Hello,

We sell technical teaching kits by catalogue to secondary schools and college labs. Next year we want to add a quadcopter drone kit, about 1,000 a year. Students build it in class with hand tools and no soldering, then learn to fly and program it. Crashes are part of the course, so propellers and whatever carries the motors must be replaceable in the same way.

The course is written for the ArduCopter 3.2.1 firmware. Outdoors, the craft should hold its own position and heading. It will fly in netted halls and, on dry days, in full sun.

The schools already own chargers for three-cell lithium packs, 11.1 V, with XT60 plugs. On one charge it should hover for 0.24 h (a good 14 minutes) without payload.

It must also carry our sensor trays, up to 500 g. They hang on four M4 stand-offs, 57 mm apart across the craft and 122 mm apart along it. With the craft standing on the floor, we need 120 mm of free height below it for them. With a full tray, full throttle should still lift at least 1.4 times the total weight, so that a beginner can stop a descent. Beginners also land hard: please allow for 10 g with the tray on.

The storage bays and test cages take 650 x 650 mm with the propellers turning, and 400 mm in height. Ready to fly, without a tray, it should weigh no more than 1.4 kg.

We aim at a catalogue price of about 390 euros, so the packed kit, battery included, should cost us no more than 190 euros. How and where the parts are made is up to you.

Kind regards

## Design

**What the brief means in newtons and watts**

I take 1.33 kg ready to fly and 1.83 kg with a tray. Each rotor then lifts 3.3 N in plain hover (1.33 x 9.81 / 4) and 4.5 N loaded. A hard landing puts 180 N on the gear (1.83 x 9.81 x 10).

**Decisions**

1. **Propellers of 10 inches.** With 80 mm between neighbouring discs, the square over them is 80 + 2 x 254 = 588 mm.
   - For a given thrust, hover power goes with 1/diameter. Nine inches would need 164 x 10/9 = 182 W and give 0.24 h, without margin.
   - Torque goes with diameter. Twelve inches would need 0.080 x 12/10 = 0.096 N m in loaded hover, more than the chosen motor's rated 0.09, and so a heavier motor.

2. **Motors of 820 rpm/V, driving directly.** The stator is 22 x 12 mm.
   - Hover takes about 0.059 N m, and 0.080 with a tray. At 7 N of thrust this scales to 0.125 N m, against a peak of 0.14 N m at 12 A, which is allowed for a minute.
   - Two 3 x 8 x 4 bearings stand 19.2 mm apart between centres. Thrust pulls the shaft upward, so a clip and washer bear on the lower bearing, which has a shoulder above it.
   - Studs and nuts of the clockwise rotors have left-hand threads, so that drag tightens every nut.

3. **A 5,000 mAh pack.** In hover the shafts take 4 x 0.059 x 501 rad/s = 118 W, or 164 W from the pack at 72% efficiency. Using 80% of 55.5 Wh gives 0.27 h. A 4,000 mAh pack, though some 80 g lighter, would give 0.8 x 44.4 / (164 x (1.25 / 1.33)^1.5) = 0.24 h, which leaves no margin, and one of 3,000 mAh only about 0.20 h.

4. **Two plates with four equal arms between them.**
   - A one-piece frame would be scrapped after one bad crash. Tube arms would need a root clamp and a motor clamp each. One moulded arm serves all four corners, and one mould makes 4,000 a year. The price aim decides this.
   - Thrust bends the root by 7 N x 0.18 m = 1.26 N m. The plates stand 20 mm apart and take it as a pair of 63 N forces in their own planes, so 1.6 mm of FR4 is enough in flight: even on one screw, 63 / (2.5 x 1.6) = 16 MPa, of some 300. Landing is harder on the lower plate (see 6).
   - The arm is glass-filled nylon, a truss with 1.3 mm ribs and a 4 mm carbon rod under its spine. If the rod carried all the bending at its inner end, it would see 7 x 172 / 6.3 = 191 MPa, of the 1,000 or so that pultruded carbon bears.
   - The arms rise by 6 degrees and the motors lean inward with them, which costs 0.5% of the lift.

5. **The lower plate is also the wiring.** Plus is a copper pour on top, minus one underneath. Four 30 A controllers, drawing 12 A each, make 48 A at full throttle, within the 60 A of the XT60 and power module. Leads to the plate are soldered at the factory; students only push plugs together.

6. **T-shaped legs on the plate, not legs under the motors.** A leg under each motor would put 45 N on the end of an arm that otherwise carries 7 N.
   - Two 16 x 14 mm carbon tubes, splayed by 24 degrees, carry skids 234 mm apart. Front and rear stay open for the tray.
   - At 10 g a leg bends by 90 N x 55 mm at its socket's mouth, 30 MPa. The 10 x 8 mm skid sees 45 N x 47.5 mm beside its tee, 37 MPa. Carbon tube takes some 500 MPa.
   - Each socket also bends the lower plate by 90 N x 68.5 mm = 6.2 N m. If only the flange's width of 47 mm took this, it would see about 310 MPa, close to FR4's strength. How much the arms' roots relieve it must be worked out before release; if too little, the plate must be thicker or stiffened there.

7. **Battery under the plate, tray under the battery.** The pack, 44 mm wide and 30 mm thick, lies 6.5 mm inside the stand-offs' axes. Below its strap, 128 mm stay free.

8. **Compass on a mast.** At 48 A the two pours, 1.6 mm apart, make a field of about 25 µT at 25 mm, where a compass on the top plate would sit. That is half the earth's field. At 167 mm it is about 0.6 µT. The mast stands on the lower plate's rear tab, and the puck stays about 35 mm outside the rear discs as seen from above. An off-centre tongue at the foot and two unequal pegs under the puck keep its heading.

9. **Autopilot on four hollow silicone balls.** I estimate its swing at 33 Hz upright and 20 Hz sideways, below the rotors' 80 Hz in hover. Open-cell foam shields the barometer from sun and draughts.

**How the pieces are made**

- *Injection moulded:* arms, leg sockets, tees and propellers in PA6-GF30; autopilot case and puck in ASA, since they sit in full sun, which makes ABS brittle. All are drafted. Socket and tee seats are drilled after moulding, because a drafted bore would grip a tube at one end only.
- *Pressed rubber:* skid caps.
- *Turned:* motor bases, bell caps, rotor rings, shafts, propeller adapters, bore rings and mast fittings. Bearing seats and press fits need cutting at any volume, and bar work needs no casting tools.
- *Routed laminate:* top plate and the two mount plates. The lower plate and autopilot board are etched too.
- *Bought:* stators, magnets, bearings, carbon tubes and rods, controllers, receiver, power module, satellite module, battery, screws and ties.

**Cables**

- Each controller is tied under its arm. Three phase leads run through bullet plugs and an opening in the motor pad.
- Signal leads rise through the window in each arm's root and the one above it in the top plate.
- A ribbon joins receiver and autopilot. The puck's cable is tied to the mast.
- The XT60 pair hangs under the front tab, within reach, and is the isolator.

**Assembly**

*At the factory*
1. Build and balance the motors; set the inserts and glue the rods into the arms.
2. Solder the controllers' and power module's leads to the lower plate.
3. Glue the mast, with its nut already on, and the puck; press the bore rings into the propellers.
4. Build the autopilot up in its upturned lid, and join the two plates of its mount with the silicone balls.

*In class*
1. Screw leg sockets and mast foot to the lower plate, and tie the power module on.
2. Screw a motor to each arm and the arms to the lower plate. Tie on the controllers, join the bullet plugs, and fit the top plate.
3. Clamp the legs with both skids flat on the bench.
4. Tape on the damped mount, autopilot and receiver; plug in the leads.
5. Fit mast and puck, strap in the battery and try the motors without propellers. Unplug it, then fit the propellers. Join the XT60 last.

*Changing an arm:* unplug three bullets and the signal lead, cut two ties, peel off the controller, and undo five frame and four motor screws. The controller stays with the plate.

**Check against the brief**

| Target | Verdict |
|---|---|
| 1,000 a year | Met by the processes chosen |
| No soldering; propellers and arms replaceable | Met |
| ArduCopter 3.2.1 | To be tested on our board |
| Holds position and heading | To be tested |
| Dry halls and full sun | To be tested; puck and autopilot case are ASA, but the bought receiver's case is ABS, and needs a sun cover or a change to ASA |
| 11.1 V, XT60 | Met |
| 0.24 h hover | 0.27 h calculated; to be tested |
| 500 g tray, M4 at 57 x 122 mm | Hole pattern met; fit to be tested: 7 mm screw heads clear the arms' feet by 0.4 mm, only because these are set back by 0.5 mm there, and a 7 mm stand-off beside the power module pushes the hanging XT60 pair about 2 mm aside |
| 120 mm below | Met: 128 mm; the pack may be up to 8 mm thicker than the 30 mm I take |
| Lift 1.4 times loaded weight | 1.55 calculated (28 N x cos 6° / 18.0 N); thrust to be tested |
| 10 g landing | Leg and skid tubes pass in a flat landing; landing on one skid's end, sockets, tees and the rest to be tested, once the lower plate's bending is worked out |
| 650 x 650 x 400 mm | Met: 588 x 588 x 342 mm |
| 1.4 kg | 1.33 kg, summed from the parts; to be weighed with pack and fuse in place |
| 190 euros | Not costed; served by the single arm mould, bought tubes and plate wiring. Quotes for parts, moulds, labour and packing must be summed before release |

Trade-offs I accept, unless a change is named:
- Still open: the propellers have no guards, so nets and distance must protect people. Outdoors, pilot and class must stand well back behind a net of their own, with nobody else on the field; I make this the manual's first rule. You have yet to tell us whether the schools have such a net; if not, guards must be added, within the 31 mm left on each side and the 1.4 kg.
- With a full tray, hover drops to about 10 minutes.
- The craft balances about 6 mm behind its middle, so the rear rotors work 3.5% harder than the mean.
- A dead controller needs soldering or a new lower plate.
- Missed: protection against a short, which could set the pack on fire. The plus lead needs a fuse that holds at 48 A, since a blown one would drop the craft.
- The mast comes off but does not fold.

**Next**

The model that follows lacks the fuse. Its release waits for this and for the other points below.
1. Find the fuse's rating by test, together with the pack: it must hold at full throttle, and still melt before leads or pack overheat.
2. Work out its holder and a place for it close to the XT60, ahead of the power module.
3. Work out the lower plate's bending in a 10 g landing, and thicken or stiffen the plate if it needs it.
4. Sum the quotes against the 190 euros.
5. Learn from you whether the schools have a net for pilot and class; if not, add guards.

design.py (build123d, millimetres) builds the pieces and their assembly, and ends with product, the parts list, where each made piece names the folder of its shop programs. Its other words: bodies: what moves as one, the first standing still; joins: how the copies of a body hold; joints: a tree, each at 0 in the pose drawn; cables: drawn only; order: each copy with the way it comes from, and how far; show: about six seconds of the product at work; carries: the load of its use; yearly: how many are made in a year; spec: the ratings, loads, sizes and flows of such a product; drives: what moves each axis; tools: tool points with their payload; balances: it walks, flies, swims or balances. Part 1 of 3:

FILE: design.py
from functools import cache
from math import cos, hypot, radians, sin, sqrt, tan

from build123d import *


# ---------------------------------------------------------------- frame
DECK_Z = 165  # top of the lower plate above the floor
PLATE_T = 1.6
ROOT_H = 20  # between the plates
MOTOR_R = 241  # half the motor diagonal
SWEEP = 6  # the arms rise outward, and the motors lean with them
DRAFT = 1
# name: direction of the arm, hand of the propeller (1: anticlockwise from above), direction of its blades. The front is the power module's tab; left and right are as one faces it.
ROTORS = {"front left": (225, -1, -41), "front right": (315, 1, 41), "rear right": (45, -1, -45), "rear left": (135, 1, 50)}
ARM_ANGLES = [angle for angle, _, _ in ROTORS.values()]

# Arm: x runs outward from the craft's middle, z = 0 is the lower plate's top
NOSE_X, NOSE_W, NOSE_T = 31, 8, 4.4  # the open triangle under the top plate
ROOT_X, ROOT_END, ROOT_W = 57, 64, 40
KNEE_X = 70  # the spine starts to rise
WAIST_X, WAIST_W = 150, 23
PAD_D, PAD_T, FLARE_R = 42.5, 4, 30
SPINE_W, SPINE_RISE, RAIL_W, RIB_T = 8.4, 3, 1.8, 1.3
RIDGE_END_X, RIDGE_OUT_X, RIM_R = 215, 225, 1.1
BELLY = 8.5  # slope of the underside from the root to the waist
BRACED_X = (65, 77, 89, 101, 112)  # cross ribs of the braced cells
TRUSS_PITCH, TRUSS_BAYS = 18.6, 5
ROOT_WINDOW = ((39.5, 0), (56, -12.5), (56, 12.5))
TOP_SCREWS = ((35.5, 0), (61.5, -15.5), (61.5, 15.5))
FOOT_SCREWS = ((61.5, -9.5), (61.5, 9.5))
FOOT_IN, FOOT_OUT, FOOT_END, FOOT_WEB, GUSSET_END = 5.5, 13.4, 65, 2.4, 84
FOOT_BACK = 0.5  # the feet's outer walls stand back from the rails, clear of the heads of the payload's M4 screws
INSERT_KNURL_D, INSERT_MELT, INSERT_L, CORE_D = 4, 0.5, 4, 2.8  # M2.5 heat-set inserts, and by how much their knurl is larger than the moulded seat
INSERT_SEAT_D = INSERT_KNURL_D - INSERT_MELT
ROD_D, ROD_X, ROD_L, ROD_DEPTH = 4, 69, 146, 3.9  # carbon stiffener under the spine
PAD_BORE, PAD_HOLE_D, PAD_WINDOW_R, PAD_WINDOW_ARC = 8, 3.8, (10.5, 17.5), 62
MOTOR_HOLES = ((8, 45), (9.5, 135), (8, 225), (9.5, 315))  # 22-series motor face: M3 on 16 and 19

TOP_EDGE_R, TOP_CORNER_W, TOP_WAIST = 66.5, 36, 48
TOP_TAB, TOP_WINDOW = (3, 5), ((39, 0), (59, -14), (59, 14))
TOP_SIDE_SLOT, TOP_THIN_SLOT, TOP_MIDDLE = (42, 14, 5.5), (24, 24, 2), (14, 12)
LOWER_EDGE = ((27, -90), (27, -66), (38.5, -66), (38.5, -57), (57, -38.5), (57, -24), (66, -24), (66, 24), (57, 24), (57, 38.5), (38.5, 57), (38.5, 66), (27, 66), (27, 94))
LOWER_WINDOW_Y, LOWER_WINDOW = 41, (22, 13)
STRAP_SLOT_X, STRAP_SLOT, MIDDLE_SLOT = 9, (24, 3), (32, 3)
TAB_SLOT_X, TAB_SLOT_Y, TAB_SLOT = 17, 70, (34, 4)
HANGER_X, HANGER_Y, HANGER_PITCH, HANGER_D = 28.5, 61, 6.5, 4.3  # for the payload's M4 stand-offs, or for rails, which the kit leaves off
HANGER_SEAT = (22, 13)  # free of copper on both faces
SPARE_HOLE = (26, 42.5)
LOWER_PORT, LOWER_PORT_D = (46, 0), 14
SUPPLY_PADS, SUPPLY_HOLE = ((10, -66), (10, -77)), 3.2  # plus, minus
BRANCH_X, BRANCH_Y, BRANCH_HOLE = 45, 4.5, 2.2  # each controller's pair of pads, along its arm
M25_CLEAR, M3_CLEAR = 2.9, 3.4  # ISO 273, medium

# ---------------------------------------------------------------- landing gear
SPLAY, SKID_X = 24, 117
LEG_D, LEG_L, SKID_D, SKID_L, TUBE_WALL = 16, 151, 10, 250, 1
TUBE_CHAMFER, TEE_LEAD_IN, SLEEVE_LEAD_IN = 0.5, 0.6, 1
SLEEVE_D, SLEEVE_BORE, SLEEVE_L, SLEEVE_CHAMFER, SLEEVE_GROOVES, SLEEVE_GROOVE = 19, 9.2, 93, 1, 5, (2, 1.2)
CAP_D, CAP_BORE, CAP_L, CAP_END, CAP_R, CAP_VENT_D = 12.4, 9.5, 13, 2, 1.5, 1.5
TEE_L, TEE_D, TEE_COLLAR_D, TEE_COLLAR = 38, 14, 20, (10, 25)
TEE_SEAT, TEE_THROAT_D, TEE_GAP = 8.5, 8, 1  # the leg's seat, the hole under it, and the slit
TEE_BORE = 9.95  # the skid springs it open
TEE_EAR, TEE_EAR_D, TEE_EAR_T, TEE_WEB = (12.3, 21.5), 6.4, 2.8, 30  # a small ear at each side of the collar's mouth, and the slope of the web under it
SOCKET_D, SOCKET_L, SOCKET_CORE_D, SOCKET_SLIT = 21.5, 34, 14, 1.5
FLANGE_X, FLANGE_W, FLANGE_T = (28, 66), 47, 3.4
SOCKET_SCREWS = ((34, -19), (34, 19), (61, -19), (61, 19))
SOCKET_EAR_X, SOCKET_EAR_T, SOCKET_SCREW, SOCKET_RIB = 17.5, 3.6, (-13.2, -27), (2.4, 15, 22)
SKID_Z = SLEEVE_D / 2
BELLY_Z = DECK_Z - PLATE_T
LEG_TOP_X = SKID_X - (BELLY_Z - SKID_Z) * tan(radians(SPLAY))
SOCKET_SEAT = (BELLY_Z - SKID_Z) / cos(radians(SPLAY)) - TEE_SEAT - LEG_L

# ---------------------------------------------------------------- motor: z = 0 is the pad's top
MOTOR_D, RING_Z = 27.8, (7.1, 21.5)
RING_BORE, MAGNET_Z = 25.6, (8, 20)
MAGNETS, MAGNET_T, MAGNET_W = 14, 1.5, 4.2
FINGER_Z, MAGNET_SLOT = 18.5, MAGNET_W + 0.1  # the bell cap's fingers reach down between the magnets, and space them
TEETH, STATOR_D, STATOR_BORE, STATOR_Z, STATOR_HUB_D = 12, 22, 10, (8.4, 20.4), 13
TOOTH_W, SHOE_T, SLOT_W, COIL_R, COIL_W, COIL_END = 1.8, 0.9, 1.6, (6.7, 9.8), (3.2, 4.6), 1.2
BEARING_D, BEARING_W, BEARING_SPLIT, SHAFT_D = 8, 4, 4.4, 3  # 693ZZ
BALL_D, BALL_PITCH_D, BALL_PLAY = 1.6, 5.4, 0.02
BASE_FOOT_D, BASE_FOOT_H, BASE_RIM_Z = 25, 3.5, (4.7, 6.6)
BASE_STEP_D, TUBE_TOP, TUBE_BORE = 11.4, 23.5, 6.5  # the bearing tube
BASE_WINDOW_R, BASE_WINDOW_W, BASE_WINDOW_ARC = 10.4, 5, 24
GLUE_GAP, BEARING_PRESS = 0.04, 0.01
JOURNAL_D = SHAFT_D - 0.01  # the whole shaft: it slides through the bearings' bores of 2.992 to 3.000
LEAD_EXIT, LEAD_LEAN, LEAD_PITCH, POTTING_T = (-9.6, 6.3), 20, 1.8, 2.5  # the three leads leave through a window of the base
WASHER_D, WASHER_T, CLIP_GROOVE, CLIP_T = 4.4, 0.5, 2.3, 0.6  # DIN 6799 clip
WAVE_FREE, WAVE_FITTED = 0.4, 0.25  # a wave washer under the bell draws the clip up against the lower bearing, takes up 0.1 of error either way, and may be pressed flat
# The washer's room is set by the length between the bearings' shoulders and that from the clip's groove to the bell's ceiling: each is held to +-0.05
LOWER_BEARING_Z, UPPER_BEARING_Z = 0.3, TUBE_TOP - BEARING_W
CLIP_Z = LOWER_BEARING_Z - WASHER_T - CLIP_T
SHAFT_Z, SHAFT_PRESS = (-2.5, 39), 0.03  # its press fit in the bell cap carries the motor's torque
BELL_RIM_Z, BELL_TOP, BELL_BOSS = 23.2, (15, 27), (9, 29.5)
BELL_BORE, BELL_EAVES_Z, BELL_CEILING_D = 23.6, 21.2, 14
BELL_CEILING_Z, BELL_HOLE_D = TUBE_TOP + WAVE_FITTED, JOURNAL_D - SHAFT_PRESS
VENTS, VENT_W, VENT_R, VENT_FLOOR_Z = 5, 5, (8.2, 9.2), 23.3  # each runs out to the rim as an open channel
STUD_D, STUD_PITCH, COLLET_D, COLLET_Z, COLLET_CONE = 5, 0.8, 8, (30, 54), 10
COLLET_BORE, COLLET_DEPTH, COLLET_SLIT, STUD_THREAD_Z = 3, 11, (0.6, 9), 45.5
COLLAR_D, COLLAR_BORE, COLLAR_Z, COLLAR_FLANGE = 10, 5.1, 31, (13, 1.5)
HUB_Z, HUB_D, HUB_H = 40, 14, 7
HUB_BORE, BORE_RING = 6, (8, 3)
BORE_RING_PRESS, BORE_RING_PLAY = 0.03, 0.02  # in the hub, on the stud
NUT_FLANGE, NUT_D, NUT_TIP_D, NUT_H, NUT_BAR = (13, 1.5), 10, 5.6, 17, (2, 11)
NUT_THREAD, NUT_DRILL = 8.5, (4.2, 10)
EDGE = 0.3  # lead-in and broken edge

# 10 x 4.5 blade: radius, leading and trailing edge from the blade's axis, height of the leading edge, angle, thickness
BLADE = ((5, 3.6, 3.4, 1.7, 26, 3.2), (12, 5.4, 2.6, 2.2, 29, 3.2), (20, 8.0, 2.6, 2.8, 29, 3.0), (30, 10.5, 5.8, 3.2, 27, 2.8), (41, 12.0, 9.8, 3.5, 23, 2.6),
         (53, 12.8, 11.6, 3.7, 19, 2.4), (66, 13.1, 12.0, 4.0, 15.5, 2.2), (80, 12.7, 11.3, 4.5, 13, 2.0), (94, 11.5, 9.8, 5.1, 11, 1.8), (107, 9.6, 7.9, 5.7, 10, 1.6),
         (117, 7.4, 6.1, 6.2, 9, 1.4), (123, 5.3, 4.9, 6.3, 8.5, 1.3), (127, 2.2, 4.0, 6.1, 8, 1.2))
AIRFOIL = ((0.03, 0.48), (0.12, 0.82), (0.3, 1), (0.55, 0.88), (0.8, 0.6))  # place on the chord, share of the thickness
CAMBER, TRAILING_T = 0.04, 0.7

# ---------------------------------------------------------------- electronics
ESC_X, ESC_SIZE, ESC_MOUTH, ESC_TAPER, SHRINK_T = 88, (52, 25, 9), (19, 6.4), 4, 0.4
TIE_W, TIE_T, TIE_HEAD, TIE_X, TIE_Y = 2.5, 1, 4.4, (93.5, 130.6), 5.8
TIE_TURNS = (0, 0, 180, 0)  # the side on which the heads lie, arm by arm
BULLET_X, BULLET_L, BULLET_D, BULLET_PITCH, BULLET_DROP = 161, 28, 5.4, 7, 11
TAPE_T = 1
DAMPER_X, DAMPER_Y = 24, 39
DAMPER_FLANGE, DAMPER_NECK_D, DAMPER_BALL, DAMPER_BORE = (9, 1.7), 6, (10.6, 7), 3.6
DAMPER_WALL, DAMPER_R, DAMPER_COLLAR = 0.6, 2.2, (7, 0.6)  # a thin shell, whose shoulders stand clear of the plates and bend
MOUNT_TAPE_T, MOUNT_TAPE, PILOT_TAPE = 2, (6, 44), (20, 44)  # a strip under each rail of the base, and a pad under the autopilot
MOUNT_SIZE, MOUNT_NECK, MOUNT_EAR_D = (42, 77), 6, 11  # the cradle
MOUNT_BASE_EAR, MOUNT_BASE_EAR_D, MOUNT_BASE_ARCH_Y, MOUNT_BASE_NECK_R = (DAMPER_X + 1, DAMPER_Y + 2), 15, 36.5, 10  # the base: an arch from ear to ear at each end
MOUNT_BASE_BAND, MOUNT_BASE_CORNER_R = 7, 3  # width of its arches and rails, and the corners of the opening between them
MOUNT_SLOT_Y, MOUNT_SLOT, MOUNT_WINDOW = 26, (22, 3), (14.5, 14, 5.5)
MOUNT_Z = DECK_Z + ROOT_H + PLATE_T + MOUNT_TAPE_T
CRADLE_Z = MOUNT_Z + PLATE_T + DAMPER_BALL[1]
PILOT_Z = CRADLE_Z + PLATE_T + MOUNT_TAPE_T
CASE_W, CASE_L, CASE_R, CASE_WALL = 44, 70, 4, 1.5
CASE_POST_H, CASE_SPLIT, CASE_SHOULDER, CASE_TOP = 5, 6.6, 10.5, 15
CASE_ROOF, CASE_ROOF_LEAN = (29, 67), 30
CASE_SCREW, CASE_POST_D, CASE_PILOT_D, CASE_CLEAR_D = (17.5, 30.5), 5, 1.8, 2.6
CASE_THREAD = (2.2, 10)  # thread-forming screw for plastics
PILOT_BOARD, PILOT_BOARD_R = (40.4, 66.4), 2.4
PITCH, PIN, PIN_HOLE, HEADER_T, PIN_H, PLUG_H = 2.54, 0.64, 1, 2.5, 6, 14  # 0.1 inch headers and servo plugs
HEADERS = {"output": (0, -27, 8, 0), "input": (0, 27, 8, 0), "analog": (-14.5, 0, 9, 90)}  # x, y, columns, turn
FINE_PITCH, FINE_PIN, FINE_HOLE, SOCKET_BODY = 1.25, 0.3, 0.5, (3, 3.2, 4.2)  # 1.25 mm wire-to-board sockets: length over the pins, width, height
SOCKETS = {"power": (17, -17, 6), "compass": (17, 2, 4), "gps": (17, 16, 5), "telemetry": (-17, -19.5, 5)}  # x, y, pins
CONTACT_GRIP = 0.04  # plugs are drawn this much into what they press on
KEY_NOTCH = (1.2, 1.5)  # beside each column of pins, for a servo plug's key
LAMPS = {"armed": (-5.5, 9), "status": (-5.5, 5.5), "fix": (-5.5, 2)}
PIPE_D, PIPE_L, PIPE_COLLAR, PIPE_PRESS = 2, 7.2, (2.8, 0.6), 0.04  # a light pipe over each lamp, captive between the lamp and its collar under the roof
BARO_AT, BARO_H, BARO_FOAM = (-0.5, 13.3), 1, (6, 8)  # the barometer, and the open-cell foam that the lid presses on it against sunlight and draughts
BARO_TOP = CASE_POST_H + PLATE_T + BARO_H
USB_Y, USB_SIZE, SHUT_OFF = 19.5, (5.4, 7.6, 2.6), 5  # micro-B, and the lean of its notch in the lid, where the mould's halves shut on each other
RECEIVER_AT, RECEIVER_SIZE, RECEIVER_WALL, RECEIVER_BAY = (41.5, -1), (26, 47, 14), 1.2, 7
MODULE_AT, MODULE_SIZE = (-24.5, -76), (30, 18, 8.5)
MODULE_TIE_X, TIE_SLOT = -22, (3.4, 1.6)
BATTERY_Y, BATTERY_SIZE, BATTERY_PAD_T = 13, (44, 137, 30), 4  # the pack lies close under the plate, and leaves the room under the front tab to its plug
BATTERY_PAD_Y, BATTERY_PAD, STRAP_W, STRAP_T = (-25, 60), (40, 14), 20, 1.2  # the strap pulls between two pads; the rear one holds the pack off the mast's screws
XT60_AT, XT60_ROLL, XT60_SIZE = (-13, -70, 149), -35, (16, 15.6, 8.2)  # the module's XT60 hangs under the front tab; the pack's is plugged into it

MAST_Y, MAST_D, MAST_L = 79, 4, 138
MAST_FOOT_D, MAST_FOOT_T, MAST_NOTCH, MAST_SCREW = 28, 4.5, (7.5, 8), 7.5
MAST_THREAD, MAST_STUB_TOP, MAST_RELIEF = (10, 1), 16.5, (8.6, 2)
FERRULE_FLANGE, FERRULE_D, FERRULE_H, FERRULE_FLOOR = (8.6, 3.5), 6.5, 16, 2
MAST_SLOT_X, MAST_SLOT, TONGUE = 0.75, (3, 3.5), (2.95, 3)  # the ferrule's tongue in the foot's slot keeps the compass's heading; off centre, so that it fits one way only
MAST_NUT_D, MAST_NUT_TIP_D, MAST_NUT_BORE, MAST_NUT_Z, MAST_NUT_GRIP = 14, 9, 6.8, (5.5, 29), 15
DISC_D, DISC_T, DISC_HUB = 30, 2, (8, 8)
ROD_FOOT_Z = DECK_Z + MAST_STUB_TOP + FERRULE_FLOOR
PUCK_PLINTH = 2.5
PUCK_Z = ROD_FOOT_Z + MAST_L + DISC_T + TAPE_T + PUCK_PLINTH
PUCK_PEGS, PEG_PLAY, PEG_L = ((12, 2), (-12, 3)), 0.2, 2.8  # y and size of two holes in the disc, in which the puck's pegs clock it
PUCK_D, PUCK_H, PUCK_SPLIT, PUCK_FOOT_D, PUCK_CROWN_D, PUCK_WALL = 54, 15, 6, 43, 28, 1.5
PUCK_NOSE_D, PUCK_NOSE_OUT, PUCK_HOOD_H, PUCK_SCALLOP = 8, 1.5, 6, (32.5, 42, 16, 0.4)
PUCK_LIP, PUCK_SEAT = (0.8, 1.2), (36, 4)
PUCK_ROOT_R = PUCK_WALL / 3  # in the trench round that seat; inside it, half the wall
GPS_CABLE_D, GPS_BOARD, GPS_PATCH, GPS_NOTCH = 3.5, (44, 1.2), (25, 4), (12, 5)
PUCK_RIB_T, GPS_PLAY = 1, 0.1  # ribs that centre and clock the board
GPS_SLEEVE_AT, GPS_SLEEVE = (0, -38.5, -21), (4.6, 15)
PUCK_CABLE_GRIP = GPS_CABLE_D - 0.2  # the two shells pinch the jacket
MAST_TIE_Z = 224

UP = (Align.CENTER, Align.CENTER, Align.MIN)
DOWN = (Align.CENTER, Align.CENTER, Align.MAX)


# ================================================================ sketches that several pieces use
def polar(r, angle):
    return r * cos(radians(angle)), r * sin(radians(angle))


def turned(point, angle):
    x, y = point
    return x * cos(radians(angle)) - y * sin(radians(angle)), x * sin(radians(angle)) + y * cos(radians(angle))


def outline(points, plane=Plane.XY, radius=0):
    """A closed polygon, with its corners rounded if a radius is given."""
    area = sum(a[0] * b[1] - a[1] * b[0] for a, b in zip(points, [*points[1:], points[0]]))
    with BuildSketch(plane) as sketch:
        Polygon(*(points if area > 0 else points[::-1]), align=None)
        if radius:
            fillet(sketch.vertices(), radius)
    return sketch.sketch


def rounded_plan(x, length, width, radius):
    with BuildSketch() as plan:
        with Locations((x, 0)):
            RectangleRounded(length, width, radius)
    return plan.sketch


def hanging(plan, z, depth, draft=DRAFT):
    """The plan, seen from below, at height z: drawn down and narrowing by the draft."""
    with BuildPart() as body:
        extrude(plan, depth, taper=draft)
    return Pos(0, 0, z) * Rot(180, 0, 0) * body.part


def half_section(points):
    """(radius, z) points of a round piece."""
    return outline(points, Plane.XZ)


def drill_point(d, z, way=1):
    """The cone that a 118 degree drill leaves beyond z."""
    return 0, z + way * d / 2 / tan(radians(59))


def sector(inner, outer, arc, radius=0, plane=Plane.XY):
    with BuildSketch(plane) as sketch:
        with BuildLine():
            ThreePointArc(polar(outer, -arc / 2), (outer, 0), polar(outer, arc / 2))
            Line(polar(outer, arc / 2), polar(inner, arc / 2))
            ThreePointArc(polar(inner, arc / 2), (inner, 0), polar(inner, -arc / 2))
            Line(polar(inner, -arc / 2), polar(outer, -arc / 2))
        make_face()
        if radius:
            fillet(sketch.vertices(), radius)
    return sketch.sketch


def grown(sketch, amount):
    with BuildSketch() as bigger:
        add(sketch)
        offset(amount=amount)
    return bigger.sketch


def band(inside, thickness, plane, radius=0.3):
    """The section of a tie or strap that is drawn tight round the polygon inside."""
    hole = outline(inside, radius=radius)
    with BuildSketch(plane) as sketch:
        add(grown(hole, thickness))
        add(hole, mode=Mode.SUBTRACT)
    return sketch.sketch


# ================================================================ arm
def spine_z(x):
    return ROOT_H + (x - KNEE_X) * tan(radians(SWEEP))


RAIL_BEND_R = SPINE_RISE / tan(radians(SWEEP)) / tan(radians(SWEEP / 2))  # the rails curve up after the spine
RIDGE_FULL_X = KNEE_X + RAIL_BEND_R * sin(radians(SWEEP))


def rail_z(x):
    return spine_z(x) - SPINE_RISE if x > RIDGE_FULL_X else ROOT_H + RAIL_BEND_R - sqrt(RAIL_BEND_R**2 - max(x - KNEE_X, 0) ** 2)


def belly_z(x):
    return rail_z(max(x, WAIST_X)) - PAD_T / cos(radians(SWEEP)) - max(WAIST_X - x, 0) * tan(radians(BELLY))


def half_width(x):
    """Of the arm at the height of its rails."""
    run, rise = WAIST_X - ROOT_END, (ROOT_W - WAIST_W) / 2
    radius = (run**2 + rise**2) / (2 * rise)
    return WAIST_W / 2 + radius - sqrt(radius**2 - max(WAIST_X - x, 0) ** 2) - rail_z(x) * tan(radians(DRAFT))


ARM_END = MOTOR_R + PAD_D / 2 + 1
ARM_UNDERSIDE = ((NOSE_X - 1, ROOT_H - NOSE_T), (ROOT_X - 0.3, ROOT_H - NOSE_T), (ROOT_X, belly_z(ROOT_X)), (WAIST_X, belly_z(WAIST_X)), (ARM_END, belly_z(ARM_END)))
ON_PAD = Pos(MOTOR_R, 0, rail_z(MOTOR_R)) * Rot(0, -SWEEP, 0)
ALONG_ROD = Pos(ROD_X, 0, spine_z(ROD_X) - ROD_DEPTH) * Rot(0, 90 - SWEEP, 0)


def arm_plan():
    flare_y = WAIST_W / 2 + FLARE_R
    flare_x = MOTOR_R - sqrt((PAD_D / 2 + FLARE_R) ** 2 - flare_y**2)
    share = PAD_D / 2 / (PAD_D / 2 + FLARE_R)
    meet = (MOTOR_R - (MOTOR_R - flare_x) * share, flare_y * share)
    with BuildSketch() as plan:
        with BuildLine():
            for s in (-1, 1):
                Polyline((NOSE_X, s * NOSE_W / 2), (ROOT_X + 1, s * ROOT_W / 2), (ROOT_END, s * ROOT_W / 2))
                TangentArc((WAIST_X, s * WAIST_W / 2), (ROOT_END, s * ROOT_W / 2), tangent=(-1, 0))
                Line((WAIST_X, s * WAIST_W / 2), (flare_x, s * WAIST_W / 2))
                TangentArc((flare_x, s * WAIST_W / 2), (meet[0], s * meet[1]), tangent=(1, 0))
            Line((NOSE_X, -NOSE_W / 2), (NOSE_X, NOSE_W / 2))
            ThreePointArc(meet, (MOTOR_R + PAD_D / 2, 0), (meet[0], -meet[1]))
        make_face()
    return plan.sketch


def ridge_section(x):
    """The truss slopes from the spine down to the rails."""
    foot, top, w = rail_z(x) - 0.2, spine_z(x), half_width(x) - RIM_R
    if x < KNEE_X:
        foot = top - 0.2
    if x > RIDGE_END_X:
        top, foot = foot, foot - 0.2
    return outline([(-w, foot - 1), (w, foot - 1), (w, foot), (SPINE_W / 2, top), (-SPINE_W / 2, top), (-w, foot)], Plane.YZ.offset(x))


def truss_triangles():
    """Between the middle lines of the ribs, on one side of the spine."""
    spine = lambda x: (x, SPINE_W / 2 - RIB_T / 2)
    rail = lambda x: (x, half_width(x) - RAIL_W + RIB_T / 2)
    cells = []
    for k, (a, b) in enumerate(zip(BRACED_X, BRACED_X[1:])):
        cells += [(spine(a), spine(b), rail(b)), (spine(a), rail(b), rail(a))] if k % 2 else [(spine(a), spine(b), rail(a)), (spine(b), rail(b), rail(a))]
    start, half = BRACED_X[-1], TRUSS_PITCH / 2
    cells.append((spine(start), rail(start + half), rail(start)))
    for k in range(TRUSS_BAYS):
        x = start + k * TRUSS_PITCH
        cells += [(spine(x), spine(x + 2 * half), rail(x + half)), (spine(x + 2 * half), rail(x + 3 * half), rail(x + half))]
    return cells


def truss_window(corners):
    """The triangle less half a rib all round, down from the level of the spine."""
    a, b, c = (Vector(p) for p in corners)
    sides = [(b - c).length, (c - a).length, (a - b).length]
    centre = (a * sides[0] + b * sides[1] + c * sides[2]) / sum(sides)
    inner = (b - a).cross(c - a).length / sum(sides)
    top, deep = spine_z(max(a.X, b.X, c.X)) + 0.2, 15
    with BuildPart() as window:
        levels = []
        for z, draft in ((top, 0), (top - deep, deep * tan(radians(0.6 * DRAFT)))):
            points = [centre + (p - centre) * (1 - (RIB_T / 2 + draft) / inner) for p in (a, b, c)]
            levels.append(outline([(p.X, p.Y) for p in points], Plane.XY.offset(z), 0.8 - draft))
        loft(levels, ruled=True)
    return window.part


def arm_foot(side):
    """The foot that stands on the lower plate, with its gusset."""
    top = belly_z(GUSSET_END) + 1
    start, wall = ROOT_X + 0.4, half_width(ROOT_END) - FOOT_BACK
    under_rail = [(ROOT_END, wall), *[(x, half_width(x)) for x in ((ROOT_END + GUSSET_END) / 2, GUSSET_END)]]
    plan = [(start, FOOT_IN), (FOOT_END, FOOT_IN), (FOOT_END, FOOT_OUT), (start + FOOT_WEB, FOOT_OUT), (start + FOOT_WEB, wall - RAIL_W)]
    plan += [(x, y - RAIL_W + 0.1) for x, y in under_rail] + [(x, y + 0.1) for x, y in under_rail[::-1]] + [(start, wall - 0.5)]
    with BuildPart() as foot:
        add(hanging(outline([(x, side * y) for x, y in plan]), top, top))
        with BuildSketch(Plane.XZ.offset(-ROOT_W)):
            with BuildLine():
                Polyline((FOOT_END, 0), (ROOT_X, 0), (ROOT_X, belly_z(ROOT_X) + 0.5), (GUSSET_END - 1, belly_z(GUSSET_END - 1) + 0.5))
                RadiusArc((GUSSET_END - 1, belly_z(GUSSET_END - 1) + 0.5), (FOOT_END, 0), -28)
            make_face()
        extrude(amount=2 * ROOT_W, mode=Mode.INTERSECT)
    return foot.part


def rod_groove():
    r = ROD_D / 2 + 0.1
    with BuildPart() as groove:
        with BuildSketch(Plane(ALONG_ROD).offset(-3)):
            with BuildLine():
                ThreePointArc((0, r), (-r, 0), (0, -r))
                Polyline((0, -r), (14, -r - 0.25), (14, r + 0.25), (0, r))
            make_face()
        extrude(amount=ROD_L + 6)
        end = ROD_X + ROD_L * cos(radians(SWEEP))
        extrude(outline([(ROD_X - 1.2, 0), (end + 1.8, 0), (end + 0.6, 2 * ROOT_H), (ROD_X, 2 * ROOT_H)], Plane.XZ.offset(-ROD_D)), 2 * ROD_D, mode=Mode.INTERSECT)
    return groove.part


def insert_hole(depth):
    """Seat of an insert at z = 0, as moulded: a lead-in, a shoulder to stop on, and a core below it that takes the spare melt."""
    r = INSERT_SEAT_D / 2
    return half_section([(0, 0), (r + EDGE, 0), (r, -EDGE), (r, -INSERT_L), (CORE_D / 2, -INSERT_L), (CORE_D / 2 - 0.1, -depth), (0, -depth)])


def pad_openings():
    """Windows between four spokes, the shaft's hole, and the screw holes, all along the mould's pull."""
    with BuildSketch() as openings:
        with PolarLocations(0, 4):
            add(sector(*PAD_WINDOW_R, PAD_WINDOW_ARC, 1.5))
        with Locations((PAD_T / 2 * sin(radians(SWEEP)), 0)):
            Circle(PAD_BORE / 2)
            with Locations(*[polar(r, -angle) for r, angle in MOTOR_HOLES]):
                Circle(PAD_HOLE_D / 2)
    return openings.sketch


@cache
def make_arm():
    with BuildPart() as arm:
        extrude(arm_plan(), 2 * ROOT_H, taper=DRAFT)
        with BuildSketch(Plane.XZ.offset(-PAD_D)):
            with BuildLine():
                bend = (RIDGE_FULL_X, rail_z(RIDGE_FULL_X))
                Polyline((KNEE_X, ROOT_H), (NOSE_X - 1, ROOT_H), *ARM_UNDERSIDE, (ARM_END, rail_z(ARM_END)), bend)
                TangentArc((KNEE_X, ROOT_H), bend, tangent=(1, 0))
            make_face()
        extrude(amount=2 * PAD_D, mode=Mode.INTERSECT)
        upper = [e for e in arm.edges() if all(abs((e @ t).Z - rail_z((e @ t).X)) < 0.01 for t in (0, 0.5, 1))]
        fillet([e for e in upper if e.center().X > ROOT_END and abs((e @ 0).X - (e @ 1).X) + abs((e @ 0).X - (e @ 0.5).X) > 0.1], RIM_R)
        loft([ridge_section(x) for x in (FOOT_END, *BRACED_X[1:], RIDGE_FULL_X, WAIST_X, RIDGE_END_X, RIDGE_OUT_X)], ruled=True)
        add([arm_foot(1), arm_foot(-1)])
        # truss
        add([truss_window([(x, side * y) for x, y in cell]) for cell in truss_triangles() for side in (1, -1)], mode=Mode.SUBTRACT)
        add(hanging(outline(ROOT_WINDOW, radius=1.5), ROOT_H, NOSE_T + 1), mode=Mode.SUBTRACT)
        add(rod_groove(), mode=Mode.SUBTRACT)
        # the root is cored from below
        with BuildSketch(Plane.XY.offset(belly_z(ROOT_X) - 1)):
            with Locations((FOOT_SCREWS[0][0] + 1, 0)):
                RectangleRounded(6, 2 * FOOT_IN - 0.8, 1)
        extrude(amount=ROOT_H - 2.5 - belly_z(ROOT_X) + 1, taper=DRAFT, mode=Mode.SUBTRACT)
        # insert seats
        for x, y in TOP_SCREWS:
            revolve(Pos(x, y, ROOT_H) * insert_hole(10), Axis((x, y, 0), (0, 0, 1)), mode=Mode.SUBTRACT)
        for x, y in FOOT_SCREWS:
            revolve(Pos(x, y, 0) * Rot(180, 0, 0) * insert_hole(ROOT_H - 2.5), Axis((x, y, 0), (0, 0, 1)), mode=Mode.SUBTRACT)
        with Locations((MOTOR_R, 0, 0)):
            add(hanging(pad_openings(), spine_z(MOTOR_R), 10), mode=Mode.SUBTRACT)
    return arm.part


def make_arm_rod():
    with BuildPart() as rod:
        Cylinder(ROD_D / 2, ROD_L, align=UP)
    return rod.part


# ================================================================ plates
def round_arms(points):
    return [turned(point, angle) for angle in ARM_ANGLES for point in points]


def both_sides(points):
    return [(side * x, y) for side in (1, -1) for x, y in points]


MAST_SCREWS = [(sx * MAST_SCREW, MAST_Y + sy * MAST_SCREW) for sx in (-1, 1) for sy in (-1, 1)]
BRANCH_PADS = round_arms([(BRANCH_X, BRANCH_Y), (BRANCH_X, -BRANCH_Y)])  # plus, minus
HANGERS = both_sides([(HANGER_X, -HANGER_Y), (HANGER_X, HANGER_Y)])
SPARE_HOLES = both_sides([(SPARE_HOLE[0], -SPARE_HOLE[1]), SPARE_HOLE])
LOWER_HOLES = [(p, M25_CLEAR) for p in round_arms(FOOT_SCREWS) + SPARE_HOLES] + [(p, M3_CLEAR) for p in both_sides(SOCKET_SCREWS) + MAST_SCREWS]
LOWER_HOLES += [((x + k * HANGER_PITCH, y), M25_CLEAR if k else HANGER_D) for x, y in HANGERS for k in (-1, 0, 1)]


def top_plate_plan():
    with BuildSketch() as plan:
        with BuildLine():
            for angle in ARM_ANGLES:
                tab, wide = TOP_EDGE_R + TOP_TAB[0], TOP_TAB[1] / 2
                edge = [(TOP_EDGE_R, -TOP_CORNER_W / 2), (TOP_EDGE_R, -wide), (tab, -wide), (tab, wide), (TOP_EDGE_R, wide), (TOP_EDGE_R, TOP_CORNER_W / 2)]
                Polyline(*[turned(p, angle) for p in edge])
                ThreePointArc(turned(edge[-1], angle), polar(TOP_WAIST, angle + 45), turned(edge[0], angle + 90))
        make_face()
        fillet(plan.vertices(), 1)
        with PolarLocations(0, 4, 45):
            add(outline(TOP_WINDOW, radius=2), mode=Mode.SUBTRACT)
        x, half, wide = TOP_SIDE_SLOT
        for side in (1, -1):
            SlotArc(Edge.make_three_point_arc((side * x, -half + 2), (side * (x - 1.5), 0), (side * x, half - 2)), wide, mode=Mode.SUBTRACT)
        with GridLocations(2 * TOP_THIN_SLOT[0] - 2, 0, 2, 1):
            SlotOverall(*TOP_THIN_SLOT[1:], mode=Mode.SUBTRACT)
        RectangleRounded(*TOP_MIDDLE, 1.5, mode=Mode.SUBTRACT)
    return plan.sketch


def make_top_plate():
    with BuildPart() as plate:
        extrude(top_plate_plan(), PLATE_T)
        with Locations(*round_arms(TOP_SCREWS)):
            Hole(M25_CLEAR / 2)
    return plate.part


def lower_plate_plan():
    with BuildSketch() as plan:
        add(outline([*LOWER_EDGE, *[(-x, y) for x, y in LOWER_EDGE[::-1]]], radius=2))
        with GridLocations(0, 2 * LOWER_WINDOW_Y, 1, 2):
            RectangleRounded(*LOWER_WINDOW, 3, mode=Mode.SUBTRACT)
        SlotOverall(*MIDDLE_SLOT, rotation=90, mode=Mode.SUBTRACT)
        with GridLocations(2 * STRAP_SLOT_X, 0, 2, 1):
            SlotOverall(*STRAP_SLOT, rotation=90, mode=Mode.SUBTRACT)
        with Locations(*[(side * TAB_SLOT_X, TAB_SLOT_Y) for side in (-1, 1)]):
            SlotOverall(*TAB_SLOT, rotation=90, mode=Mode.SUBTRACT)
        with Locations((MODULE_TIE_X, MODULE_AT[1])):
            with GridLocations(0, MODULE_SIZE[1] + TIE_SLOT[1], 1, 2):
                SlotOverall(*TIE_SLOT, mode=Mode.SUBTRACT)
        with Locations(LOWER_PORT):
            Circle(LOWER_PORT_D / 2, mode=Mode.SUBTRACT)
    return plan.sketch


def make_lower_plate():
    with BuildPart() as plate:
        with BuildSketch():
            add(lower_plate_plan())
            for point, d in LOWER_HOLES + [(p, SUPPLY_HOLE) for p in SUPPLY_PADS] + [(p, BRANCH_HOLE) for p in BRANCH_PADS]:
                with Locations(point):
                    Circle(d / 2, mode=Mode.SUBTRACT)
        extrude(amount=PLATE_T)
    return plate.part


# ================================================================ landing gear
UNDER_PLATE = Rot(0, SPLAY, 0) * Pos(-LEG_TOP_X, 0, 0)  # the lower plate's underside, seen from the leg's axis


def socket_blank():
    """As moulded. z is the leg's axis, which meets the lower plate at the origin."""
    lean, reach = cos(radians(SPLAY)), SOCKET_L + 14
    with BuildPart() as socket:
        middle = (sum(FLANGE_X) / 2 - LEG_TOP_X) * lean - 0.7
        add(hanging(rounded_plan(middle, (FLANGE_X[1] - FLANGE_X[0]) * lean + 1.2, FLANGE_W + 1, 3), 12, 26))
        split(bisect_by=Plane(UNDER_PLATE).offset(-FLANGE_T), keep=Keep.TOP)
        with Locations((0, 0, -SOCKET_L)):
            Cone(SOCKET_D / 2 - 0.3, SOCKET_D / 2 - 0.3 + reach * tan(radians(DRAFT)), reach, align=UP)
        # clamp ears, which run up to the flange as ribs
        add(hanging(rounded_plan(-SOCKET_EAR_X / 2 - 0.4, SOCKET_EAR_X, 2 * SOCKET_EAR_T + SOCKET_SLIT + 0.7, 1), reach - SOCKET_L, reach, 0.6 * DRAFT))
        thick, wide, deep = SOCKET_RIB
        loft([outline([(-t, -w), (t, -w), (t, w), (-t, w)], Plane.XY.offset(z)) for t, w, z in ((thick / 2 + 0.2, wide + 6, 0), (thick / 2, LEG_D / 2 + 1, -deep))])
        split(bisect_by=Plane(UNDER_PLATE), keep=Keep.BOTTOM)
        bore, core = LEG_D / 2 - 0.1, SOCKET_CORE_D / 2
        revolve(half_section([(0, 12), (core - 0.25, 12), (core, -SOCKET_SEAT), (bore - 0.3, -SOCKET_SEAT), (bore, 0.6 - SOCKET_L), (bore + 0.6, -SOCKET_L), (0, -SOCKET_L)]),
                Axis.Z, mode=Mode.SUBTRACT)
        with BuildSketch(Plane.XY.offset(-SOCKET_L)):
            with Locations((-SOCKET_EAR_X, 0)):
                Rectangle(2 * SOCKET_EAR_X - SOCKET_CORE_D + 3, SOCKET_SLIT + 0.3)
        extrude(amount=SOCKET_L + 2, taper=0.6 * DRAFT, mode=Mode.SUBTRACT)
        with Locations(Pos(SOCKET_SCREW[0], 0, SOCKET_SCREW[1]) * Rot(90, 0, 0)):
            Cylinder(M3_CLEAR / 2, SOCKET_D, mode=Mode.SUBTRACT)
    return socket.part


@cache
def make_leg_socket():
    with BuildPart() as socket:
        add(socket_blank())
        revolve(half_section([drill_point(LEG_D, -SOCKET_SEAT), (LEG_D / 2, -SOCKET_SEAT), (LEG_D / 2, -SOCKET_L), (0, -SOCKET_L)]), Axis.Z, mode=Mode.SUBTRACT)
        with Locations(*[UNDER_PLATE * Pos(x, y) for x, y in SOCKET_SCREWS]):
            Cylinder(M3_CLEAR / 2, FLANGE_T, align=DOWN, mode=Mode.SUBTRACT)
    return socket.part


SOCKET_EAR_Y = SOCKET_EAR_T + SOCKET_SLIT / 2 + 0.35 - (14 - SOCKET_SCREW[1] - 2.75) * tan(radians(0.6 * DRAFT))


def tee_cores(reach, draft=0):
    """The seats of skid and leg with their lead-ins, which run on to reach. The mould's cores have draft, and leave a little to drill out."""
    high, stock = TEE_COLLAR[1], 0.1 if draft else 0
    skid, leg = TEE_BORE / 2 - 1.5 * stock, LEG_D / 2 - stock
    skid_mouth, leg_mouth = TEE_BORE / 2 + TEE_LEAD_IN, LEG_D / 2 + TEE_LEAD_IN
    with BuildPart() as skid_core:
        end = [(TEE_L / 2 - skid_mouth + skid, skid), (TEE_L / 2, skid_mouth), (reach, skid_mouth), (reach, 0)]
        revolve(outline([*[(-x, r) for x, r in end[::-1]], (0, skid - TEE_L / 2 * tan(radians(draft))), *end]), Axis.X)
    with BuildPart() as leg_core:
        throat, lean, seat = TEE_THROAT_D / 2, tan(radians(draft)), TEE_SEAT + 4 * stock
        neck = seat + drill_point(LEG_D - TEE_THROAT_D, 0, -1)[1]
        revolve(outline([(0, 0), (throat - neck * tan(radians(DRAFT)), 0), (throat, neck), (leg - (high - seat) * lean, seat), (leg, high - leg_mouth + leg),
                         (leg_mouth, high), (leg_mouth, reach), (0, reach)]), Axis.Y)
        extrude(outline([(0, -TEE_GAP / 2), (reach, -TEE_GAP / 2 - reach * tan(radians(DRAFT / 2))), (reach, TEE_GAP / 2 + reach * tan(radians(DRAFT / 2))), (0, TEE_GAP / 2)],
                        Plane.YZ), reach, both=True)
    return skid_core.part, leg_core.part


def drafted_both_ways(plan, depth, draft):
    """Widest at z = 0, where the mould parts."""
    with BuildPart() as body:
        extrude(plan, depth, taper=draft)
        mirror(about=Plane.XY)
    return body.part


@cache
def tee_outside():
    low, high = TEE_COLLAR
    with BuildSketch() as ears:
        with BuildLine():
            top, flank = Vector(TEE_EAR) + Vector(0, TEE_EAR_D / 2), Vector(TEE_EAR) + Vector(polar(TEE_EAR_D / 2, -TEE_WEB))
            Line((0, top.Y), top)
            TangentArc(top, flank, tangent=(1, 0))
            Polyline(flank, (flank.X - (flank.Y - TEE_D / 2) * tan(radians(TEE_WEB)), TEE_D / 2), (0, TEE_D / 2))
            mirror(about=Plane.YZ)
        make_face()
    with BuildSketch() as ends:
        with Locations((0, high)):
            Rectangle(TEE_L, high + TEE_D, align=(Align.CENTER, Align.MAX))
    with BuildPart() as tee:
        revolve(outline([(0, 0), (TEE_D / 2 - 0.3, 0), (TEE_COLLAR_D / 2, low), (TEE_COLLAR_D / 2, high + 1), (0, high + 1)]), Axis.Y)
        Cylinder(TEE_D / 2, TEE_L + 2, rotation=(0, 90, 0))
        add(drafted_both_ways(ears.sketch, TEE_EAR_T, 2 * DRAFT))
        add(drafted_both_ways(ends.sketch, TEE_COLLAR_D, DRAFT), mode=Mode.INTERSECT)
        with Locations(*both_sides([TEE_EAR])):
            Hole(M25_CLEAR / 2)
    return tee.part


@cache
def make_tee():
    """x is the skid's axis and y the leg's. The slit runs down into the skid's bore, so the two screws clamp both tubes."""
    with BuildPart() as tee:
        add(tee_outside())
        for core in tee_cores(TEE_L):
            add(core, mode=Mode.SUBTRACT)
    return tee.part


def tube(d, length):
    with BuildPart() as part:
        Cylinder(d / 2, length, align=UP)
        chamfer(part.edges().filter_by(GeomType.CIRCLE), TUBE_CHAMFER)
        Hole(d / 2 - TUBE_WALL)
    return part.part


def make_leg():
    return tube(LEG_D, LEG_L)


def make_skid():
    return tube(SKID_D, SKID_L)


GROOVE_Z = [SLEEVE_L * (k + 1) / (SLEEVE_GROOVES + 1) for k in range(SLEEVE_GROOVES)]


def make_skid_sleeve():
    with BuildPart() as sleeve:
        Cylinder(SLEEVE_D / 2, SLEEVE_L, align=UP)
        chamfer(sleeve.edges().filter_by(GeomType.CIRCLE), SLEEVE_CHAMFER)
        Hole(SLEEVE_BORE / 2)
        chamfer(sleeve.edges().filter_by(GeomType.CIRCLE).group_by(SortBy.RADIUS)[0], SLEEVE_LEAD_IN)
        with BuildSketch(Plane.XZ):
            with Locations(*[(SLEEVE_D / 2, z) for z in GROOVE_Z]):
                Rectangle(2 * SLEEVE_GROOVE[1], SLEEVE_GROOVE[0])
        revolve(axis=Axis.Z, mode=Mode.SUBTRACT)
    return sleeve.part


def cap_hollow():
    r, floor = CAP_BORE / 2, CAP_L - CAP_END
    return half_section([(0, 0), (r + EDGE, 0), (r, EDGE), (r, floor), (0, floor)])


def make_skid_cap():
    with BuildPart() as cap:
        Cone(CAP_D / 2, CAP_D / 2 - CAP_L * tan(radians(DRAFT)), CAP_L, align=UP)
        fillet(cap.edges().sort_by(Axis.Z)[-1], CAP_R)
        revolve(cap_hollow(), Axis.Z, mode=Mode.SUBTRACT)
        Hole(CAP_VENT_D / 2)
    return cap.part


# ================================================================ motor
TUBE_R = (STATOR_BORE - GLUE_GAP) / 2
BASE_FOOT = [(BASE_FOOT_D / 2 - EDGE, 0), (BASE_FOOT_D / 2, BASE_FOOT_H), (MOTOR_D / 2, BASE_RIM_Z[0])]
BASE_OUTSIDE = [(MOTOR_D / 2, BASE_RIM_Z[1]), (BASE_STEP_D / 2, BASE_RIM_Z[1]), (BASE_STEP_D / 2, STATOR_Z[0]),
                (TUBE_R, STATOR_Z[0]), (TUBE_R, TUBE_TOP - EDGE), (TUBE_R - EDGE, TUBE_TOP)]
SEAT_R = (BEARING_D - BEARING_PRESS) / 2
BASE_UPPER_SEAT = [(SEAT_R + EDGE, TUBE_TOP), (SEAT_R, TUBE_TOP - EDGE), (SEAT_R, UPPER_BEARING_Z), (TUBE_BORE / 2, UPPER_BEARING_Z)]
BASE_LOWER_SEAT = [(SEAT_R + EDGE, 0), (SEAT_R, EDGE), (SEAT_R, LOWER_BEARING_Z + BEARING_W), (TUBE_BORE / 2, LOWER_BEARING_Z + BEARING_W)]


def make_motor_base():
    with BuildPart() as base:
        revolve(half_section(BASE_FOOT + BASE_OUTSIDE + BASE_UPPER_SEAT + BASE_LOWER_SEAT[::-1]), Axis.Z)
        with BuildSketch():
            with PolarLocations(0, 4):
                SlotArc(Edge.make_circle(BASE_WINDOW_R, start_angle=-BASE_WINDOW_ARC / 2, end_angle=BASE_WINDOW_ARC / 2), BASE_WINDOW_W)
            with Locations(*[polar(*hole) for hole in MOTOR_HOLES]):
                Circle(3 / 2)
        extrude(amount=BASE_RIM_Z[1], mode=Mode.SUBTRACT)
    return base.part


def make_stator_core():
    with BuildPart() as core:
        with BuildSketch(Plane.XY.offset(STATOR_Z[0])):
            Circle(STATOR_D / 2)
            Circle(STATOR_D / 2 - SHOE_T, mode=Mode.SUBTRACT)
            with PolarLocations(STATOR_D / 2, TEETH, 180 / TEETH):
                Rectangle(4 * SHOE_T, SLOT_W, mode=Mode.SUBTRACT)
            with PolarLocations(STATOR_D / 4, TEETH):
                Rectangle(STATOR_D / 2 - SHOE_T, TOOTH_W)
            Circle(STATOR_HUB_D / 2)
            Circle(STATOR_BORE / 2, mode=Mode.SUBTRACT)
        extrude(amount=STATOR_Z[1] - STATOR_Z[0])
    return core.part

def make_stator_winding():
    middle, stack = sum(STATOR_Z) / 2, STATOR_Z[1] - STATOR_Z[0]
    with BuildPart() as coil:
        for r, wide in zip(COIL_R, COIL_W):
            with BuildSketch(Plane(origin=(r, 0, middle), x_dir=(0, 1, 0), z_dir=(1, 0, 0))):
                RectangleRounded(wide, stack + 2 * COIL_END, COIL_END)
        loft()
        with Locations((COIL_R[0], 0, middle)):
            Box(STATOR_D, TOOTH_W, stack, mode=Mode.SUBTRACT)
    with BuildPart() as winding:
        with PolarLocations(0, TEETH):
            add(coil.part)
        with BuildSketch(Plane.XY.offset(STATOR_Z[0] - COIL_END + 0.2)):  # the wire's crossings from coil to coil
            Circle(COIL_R[0] + 0.8)
            Circle(COIL_R[0] - 0.3, mode=Mode.SUBTRACT)
        extrude(amount=COIL_END - 0.4)
    return winding.part


LEAD_OUT = Pos(LEAD_EXIT[0], 0, LEAD_EXIT[1]) * Rot(0, LEAD_LEAN, 0)


def make_lead_potting():
    """Fills the window round the leads: it takes their pull, and keeps them off the metal."""
    with BuildPart() as potting:
        with BuildSketch(Plane.XY.offset(BASE_RIM_Z[1] - POTTING_T)):
            SlotArc(Edge.make_circle(BASE_WINDOW_R, start_angle=180 - BASE_WINDOW_ARC / 2, end_angle=180 + BASE_WINDOW_ARC / 2), BASE_WINDOW_W)
        extrude(amount=POTTING_T)
        with BuildSketch(Plane(LEAD_OUT)):
            SlotCenterToCenter(2 * LEAD_PITCH, LEAD_PITCH, rotation=90)
        extrude(amount=2 * POTTING_T, both=True, mode=Mode.SUBTRACT)
    return potting.part


def ring(outside, inside, height, edge=0):
    with BuildPart() as part:
        Cylinder(outside / 2, height, align=UP)
        if edge:
            chamfer(part.edges().filter_by(GeomType.CIRCLE), edge)
        Hole(inside / 2)
    return part.part


def make_bearing_outer():
    """With its shields."""
    with BuildPart() as outer:
        add(ring(BEARING_D, BEARING_SPLIT + 0.3, BEARING_W, 0.15))
        with Locations((0, 0, BEARING_W / 2)):
            Torus(BALL_PITCH_D / 2, BALL_D / 2 + BALL_PLAY, mode=Mode.SUBTRACT)
    return outer.part


def make_bearing_inner():
    with BuildPart() as inner:
        add(ring(BEARING_SPLIT, SHAFT_D, BEARING_W))
        with Locations((0, 0, BEARING_W / 2)):
            Torus(BALL_PITCH_D / 2, BALL_D / 2)
    return inner.part


def make_thrust_washer():
    return ring(WASHER_D, SHAFT_D + 0.1, WASHER_T)


def make_wave_washer():
    return ring(WASHER_D, SHAFT_D + 0.1, WAVE_FITTED)


def make_clip():
    with BuildPart() as clip:
        Cylinder(3, CLIP_T, align=UP)
        Hole(CLIP_GROOVE / 2)
        extrude(outline([(0, -0.97), (1.6, -0.97), (3, -1.6), (3, 1.6), (1.6, 0.97), (0, 0.97)]), CLIP_T, mode=Mode.SUBTRACT)
    return clip.part


GROOVE_TOP = CLIP_Z + CLIP_T + 0.05
SHAFT_OUTSIDE = [(JOURNAL_D / 2 - EDGE, SHAFT_Z[0]), (JOURNAL_D / 2, SHAFT_Z[0] + EDGE), (JOURNAL_D / 2, CLIP_Z), (CLIP_GROOVE / 2, CLIP_Z), (CLIP_GROOVE / 2, GROOVE_TOP),
                 (JOURNAL_D / 2, GROOVE_TOP), (JOURNAL_D / 2, SHAFT_Z[1] - EDGE), (JOURNAL_D / 2 - EDGE, SHAFT_Z[1])]


def make_shaft():
    with BuildPart() as shaft:
        revolve(half_section([(0, SHAFT_Z[0]), *SHAFT_OUTSIDE, (0, SHAFT_Z[1])]), Axis.Z)
    return shaft.part


RING_LEAD_IN = [(RING_BORE / 2 + EDGE, RING_Z[1]), (RING_BORE / 2, RING_Z[1] - EDGE)]


def make_rotor_ring():
    with BuildPart() as rotor:
        revolve(half_section([(RING_BORE / 2, RING_Z[0]), (MOTOR_D / 2, RING_Z[0]), (MOTOR_D / 2, RING_Z[1]), *RING_LEAD_IN]), Axis.Z)
    return rotor.part


def make_magnet():
    with BuildPart() as magnet:
        with BuildSketch():
            Circle((RING_BORE - GLUE_GAP) / 2)
            Circle(RING_BORE / 2 - MAGNET_T, mode=Mode.SUBTRACT)
            Rectangle(RING_BORE, MAGNET_W, align=(Align.MIN, Align.CENTER), mode=Mode.INTERSECT)
        extrude(amount=MAGNET_Z[1] - MAGNET_Z[0])
    return magnet.part


SPIGOT_R = (RING_BORE - GLUE_GAP) / 2
BELL_SPIGOT = [(SPIGOT_R - EDGE, FINGER_Z), (SPIGOT_R, FINGER_Z + EDGE), (SPIGOT_R, RING_Z[1]), (MOTOR_D / 2, RING_Z[1]), (MOTOR_D / 2, BELL_RIM_Z)]
BELL_CROWN = [(BELL_BOSS[0] / 2 - EDGE, BELL_BOSS[1]), (BELL_BOSS[0] / 2, BELL_BOSS[1] - EDGE), (BELL_BOSS[0] / 2, BELL_TOP[1]), (BELL_TOP[0] / 2, BELL_TOP[1]),
              (MOTOR_D / 2, BELL_RIM_Z)]
BELL_INSIDE = [(BELL_BORE / 2, FINGER_Z), (BELL_BORE / 2, BELL_EAVES_Z), (BELL_CEILING_D / 2, BELL_CEILING_Z)]
BELL_HOLE = [(BELL_HOLE_D / 2, BELL_BOSS[1]), (BELL_HOLE_D / 2, BELL_CEILING_Z + EDGE), (BELL_HOLE_D / 2 + EDGE, BELL_CEILING_Z)]


def make_bell_cap():
    with BuildPart() as cap:
        revolve(half_section([*BELL_SPIGOT, *BELL_CROWN[-2::-1], *BELL_HOLE, *BELL_INSIDE[::-1]]), Axis.Z)
        with BuildSketch(Plane.XY.offset(BELL_EAVES_Z)):
            with PolarLocations(sum(VENT_R) / 2, VENTS):
                SlotCenterToCenter(VENT_R[1] - VENT_R[0], VENT_W)
        extrude(amount=BELL_BOSS[1] - BELL_EAVES_Z, mode=Mode.SUBTRACT)
        with BuildSketch(Plane.XY.offset(VENT_FLOOR_Z)):
            with PolarLocations(VENT_R[1], VENTS):
                Rectangle(MOTOR_D / 2 - VENT_R[1], VENT_W, align=(Align.MIN, Align.CENTER))
        extrude(amount=BELL_BOSS[1] - VENT_FLOOR_Z, mode=Mode.SUBTRACT)
        with BuildSketch(Plane.XY.offset(FINGER_Z)):
            with PolarLocations(BELL_BORE / 2, MAGNETS):
                Rectangle(MOTOR_D - BELL_BORE, MAGNET_SLOT)
        extrude(amount=MAGNET_Z[1] - FINGER_Z, mode=Mode.SUBTRACT)
    return cap.part


# ================================================================ propeller and its collet adapter
def cone_z(d):
    """Where the collet's cone has that diameter."""
    return COLLET_Z[0] + (COLLET_D - d) / 2 / tan(radians(COLLET_CONE))


COLLET_OUTSIDE = [(STUD_D / 2 - 0.5, COLLET_Z[1]), (STUD_D / 2, COLLET_Z[1] - 0.5), (STUD_D / 2, cone_z(STUD_D)), (COLLET_D / 2, COLLET_Z[0])]
COLLAR_MOUTH = COLLET_D - 2 * (COLLAR_Z - COLLET_Z[0]) * tan(radians(COLLET_CONE))
COLLAR_OUTSIDE = [(COLLAR_D / 2 - EDGE, COLLAR_Z), (COLLAR_D / 2, COLLAR_Z + EDGE), (COLLAR_D / 2, HUB_Z - COLLAR_FLANGE[1]), (COLLAR_FLANGE[0] / 2, HUB_Z - COLLAR_FLANGE[1]),
                  (COLLAR_FLANGE[0] / 2, HUB_Z)]
COLLAR_INSIDE = [(COLLAR_MOUTH / 2, COLLAR_Z), (COLLAR_BORE / 2, cone_z(COLLAR_BORE))]
NUT_TIP_R = NUT_TIP_D / 2 - 0.6


def make_collet():
    floor = COLLET_Z[0] + COLLET_DEPTH
    with BuildPart() as collet:
        revolve(half_section([(0, COLLET_Z[1]), *COLLET_OUTSIDE, (COLLET_BORE / 2, COLLET_Z[0]), (COLLET_BORE / 2, floor), drill_point(COLLET_BORE, floor)]), Axis.Z)
        with Locations((0, 0, COLLET_Z[0])):
            Box(COLLET_SLIT[0], COLLET_D, COLLET_SLIT[1], align=UP, mode=Mode.SUBTRACT)
    return collet.part


def make_collar():
    with BuildPart() as collar:
        revolve(half_section([*COLLAR_OUTSIDE, (COLLAR_BORE / 2, HUB_Z), *COLLAR_INSIDE[::-1]]), Axis.Z)
    return collar.part


def nut_section():
    d, depth = NUT_DRILL
    with BuildSketch(Plane.XZ) as section:
        Polygon((STUD_D / 2, 0), (NUT_FLANGE[0] / 2, 0), (NUT_FLANGE[0] / 2, NUT_FLANGE[1]), (NUT_D / 2, NUT_FLANGE[1]), (NUT_TIP_D / 2, NUT_H), (0, NUT_H),
                drill_point(d, depth), (d / 2, depth), (d / 2, NUT_THREAD), (STUD_D / 2, NUT_THREAD), align=None)
        fillet(section.vertices().group_by(Axis.Y)[-1].sort_by(Axis.X)[-1], NUT_TIP_R)
    return section.sketch


def make_spinner_nut():
    with BuildPart() as nut:
        revolve(nut_section(), Axis.Z)
        with Locations((0, 0, NUT_BAR[1])):  # for a tommy bar
            Cylinder(NUT_BAR[0] / 2, NUT_D, rotation=(0, 90, 0), mode=Mode.SUBTRACT)
    return nut.part


def camber_point(row, share, off=0):
    """A point of a blade's section: that share of the chord behind the leading edge, off the camber line."""
    r, lead, trail, height, angle, _ = row
    chord = (lead + trail) / cos(radians(angle))
    y, z = turned((-share * chord, 4 * CAMBER * chord * share * (1 - share) + off), angle)
    return Vector(r, lead + y, height + z)


def blade_section(row):
    half = [(share, max(row[5] * part, TRAILING_T + 0.2 * (share > 0.1)) / 2) for share, part in AIRFOIL] + [(1, TRAILING_T / 2)]
    points = [camber_point(row, s, t) for s, t in half[::-1]] + [camber_point(row, 0)] + [camber_point(row, s, -t) for s, t in half]
    places = [-sqrt(s) for s, _ in half[::-1]] + [0] + [sqrt(s) for s, _ in half]
    return Face(Wire([Edge.make_spline(points, parameters=places), Edge.make_line(points[-1], points[0])]))


HUB_INSIDE = [(BORE_RING[0] / 2, -HUB_H / 2), (BORE_RING[0] / 2, BORE_RING[1] - HUB_H / 2), (HUB_BORE / 2, BORE_RING[1] - HUB_H / 2), (HUB_BORE / 2, HUB_H / 2)]


@cache
def make_propeller_ccw():
    with BuildPart() as blade:
        loft([blade_section(row) for row in BLADE])
    with BuildPart() as propeller:
        waist = HUB_D / 2 - HUB_H / 2 * tan(radians(DRAFT))
        revolve(half_section([(waist, HUB_H / 2), (HUB_D / 2, 0), (waist, -HUB_H / 2), *HUB_INSIDE]), Axis.Z)
        with PolarLocations(0, 2):
            add(blade.part)
    return propeller.part


@cache
def make_propeller_cw():
    with BuildPart() as propeller:
        add(mirror(make_propeller_ccw(), Plane.XZ, mode=Mode.PRIVATE))
    return propeller.part


RING_FIT = (BORE_RING[0] + BORE_RING_PRESS, STUD_D + BORE_RING_PLAY, BORE_RING[1] - 0.2)  # pressed home in the hub, it stands clear of the collar


def make_bore_ring():
    with BuildPart() as centring:
        add(ring(*RING_FIT, EDGE))
        chamfer(centring.edges().filter_by(GeomType.CIRCLE).group_by(SortBy.RADIUS)[0].sort_by(Axis.Z)[0], EDGE)
    return centring.part


# ================================================================ autopilot on its dampers
DAMPERS = [(sx * DAMPER_X, sy * DAMPER_Y) for sx in (-1, 1) for sy in (-1, 1)]
CASE_SCREWS = [(sx * CASE_SCREW[0], sy * CASE_SCREW[1]) for sx in (-1, 1) for sy in (-1, 1)]
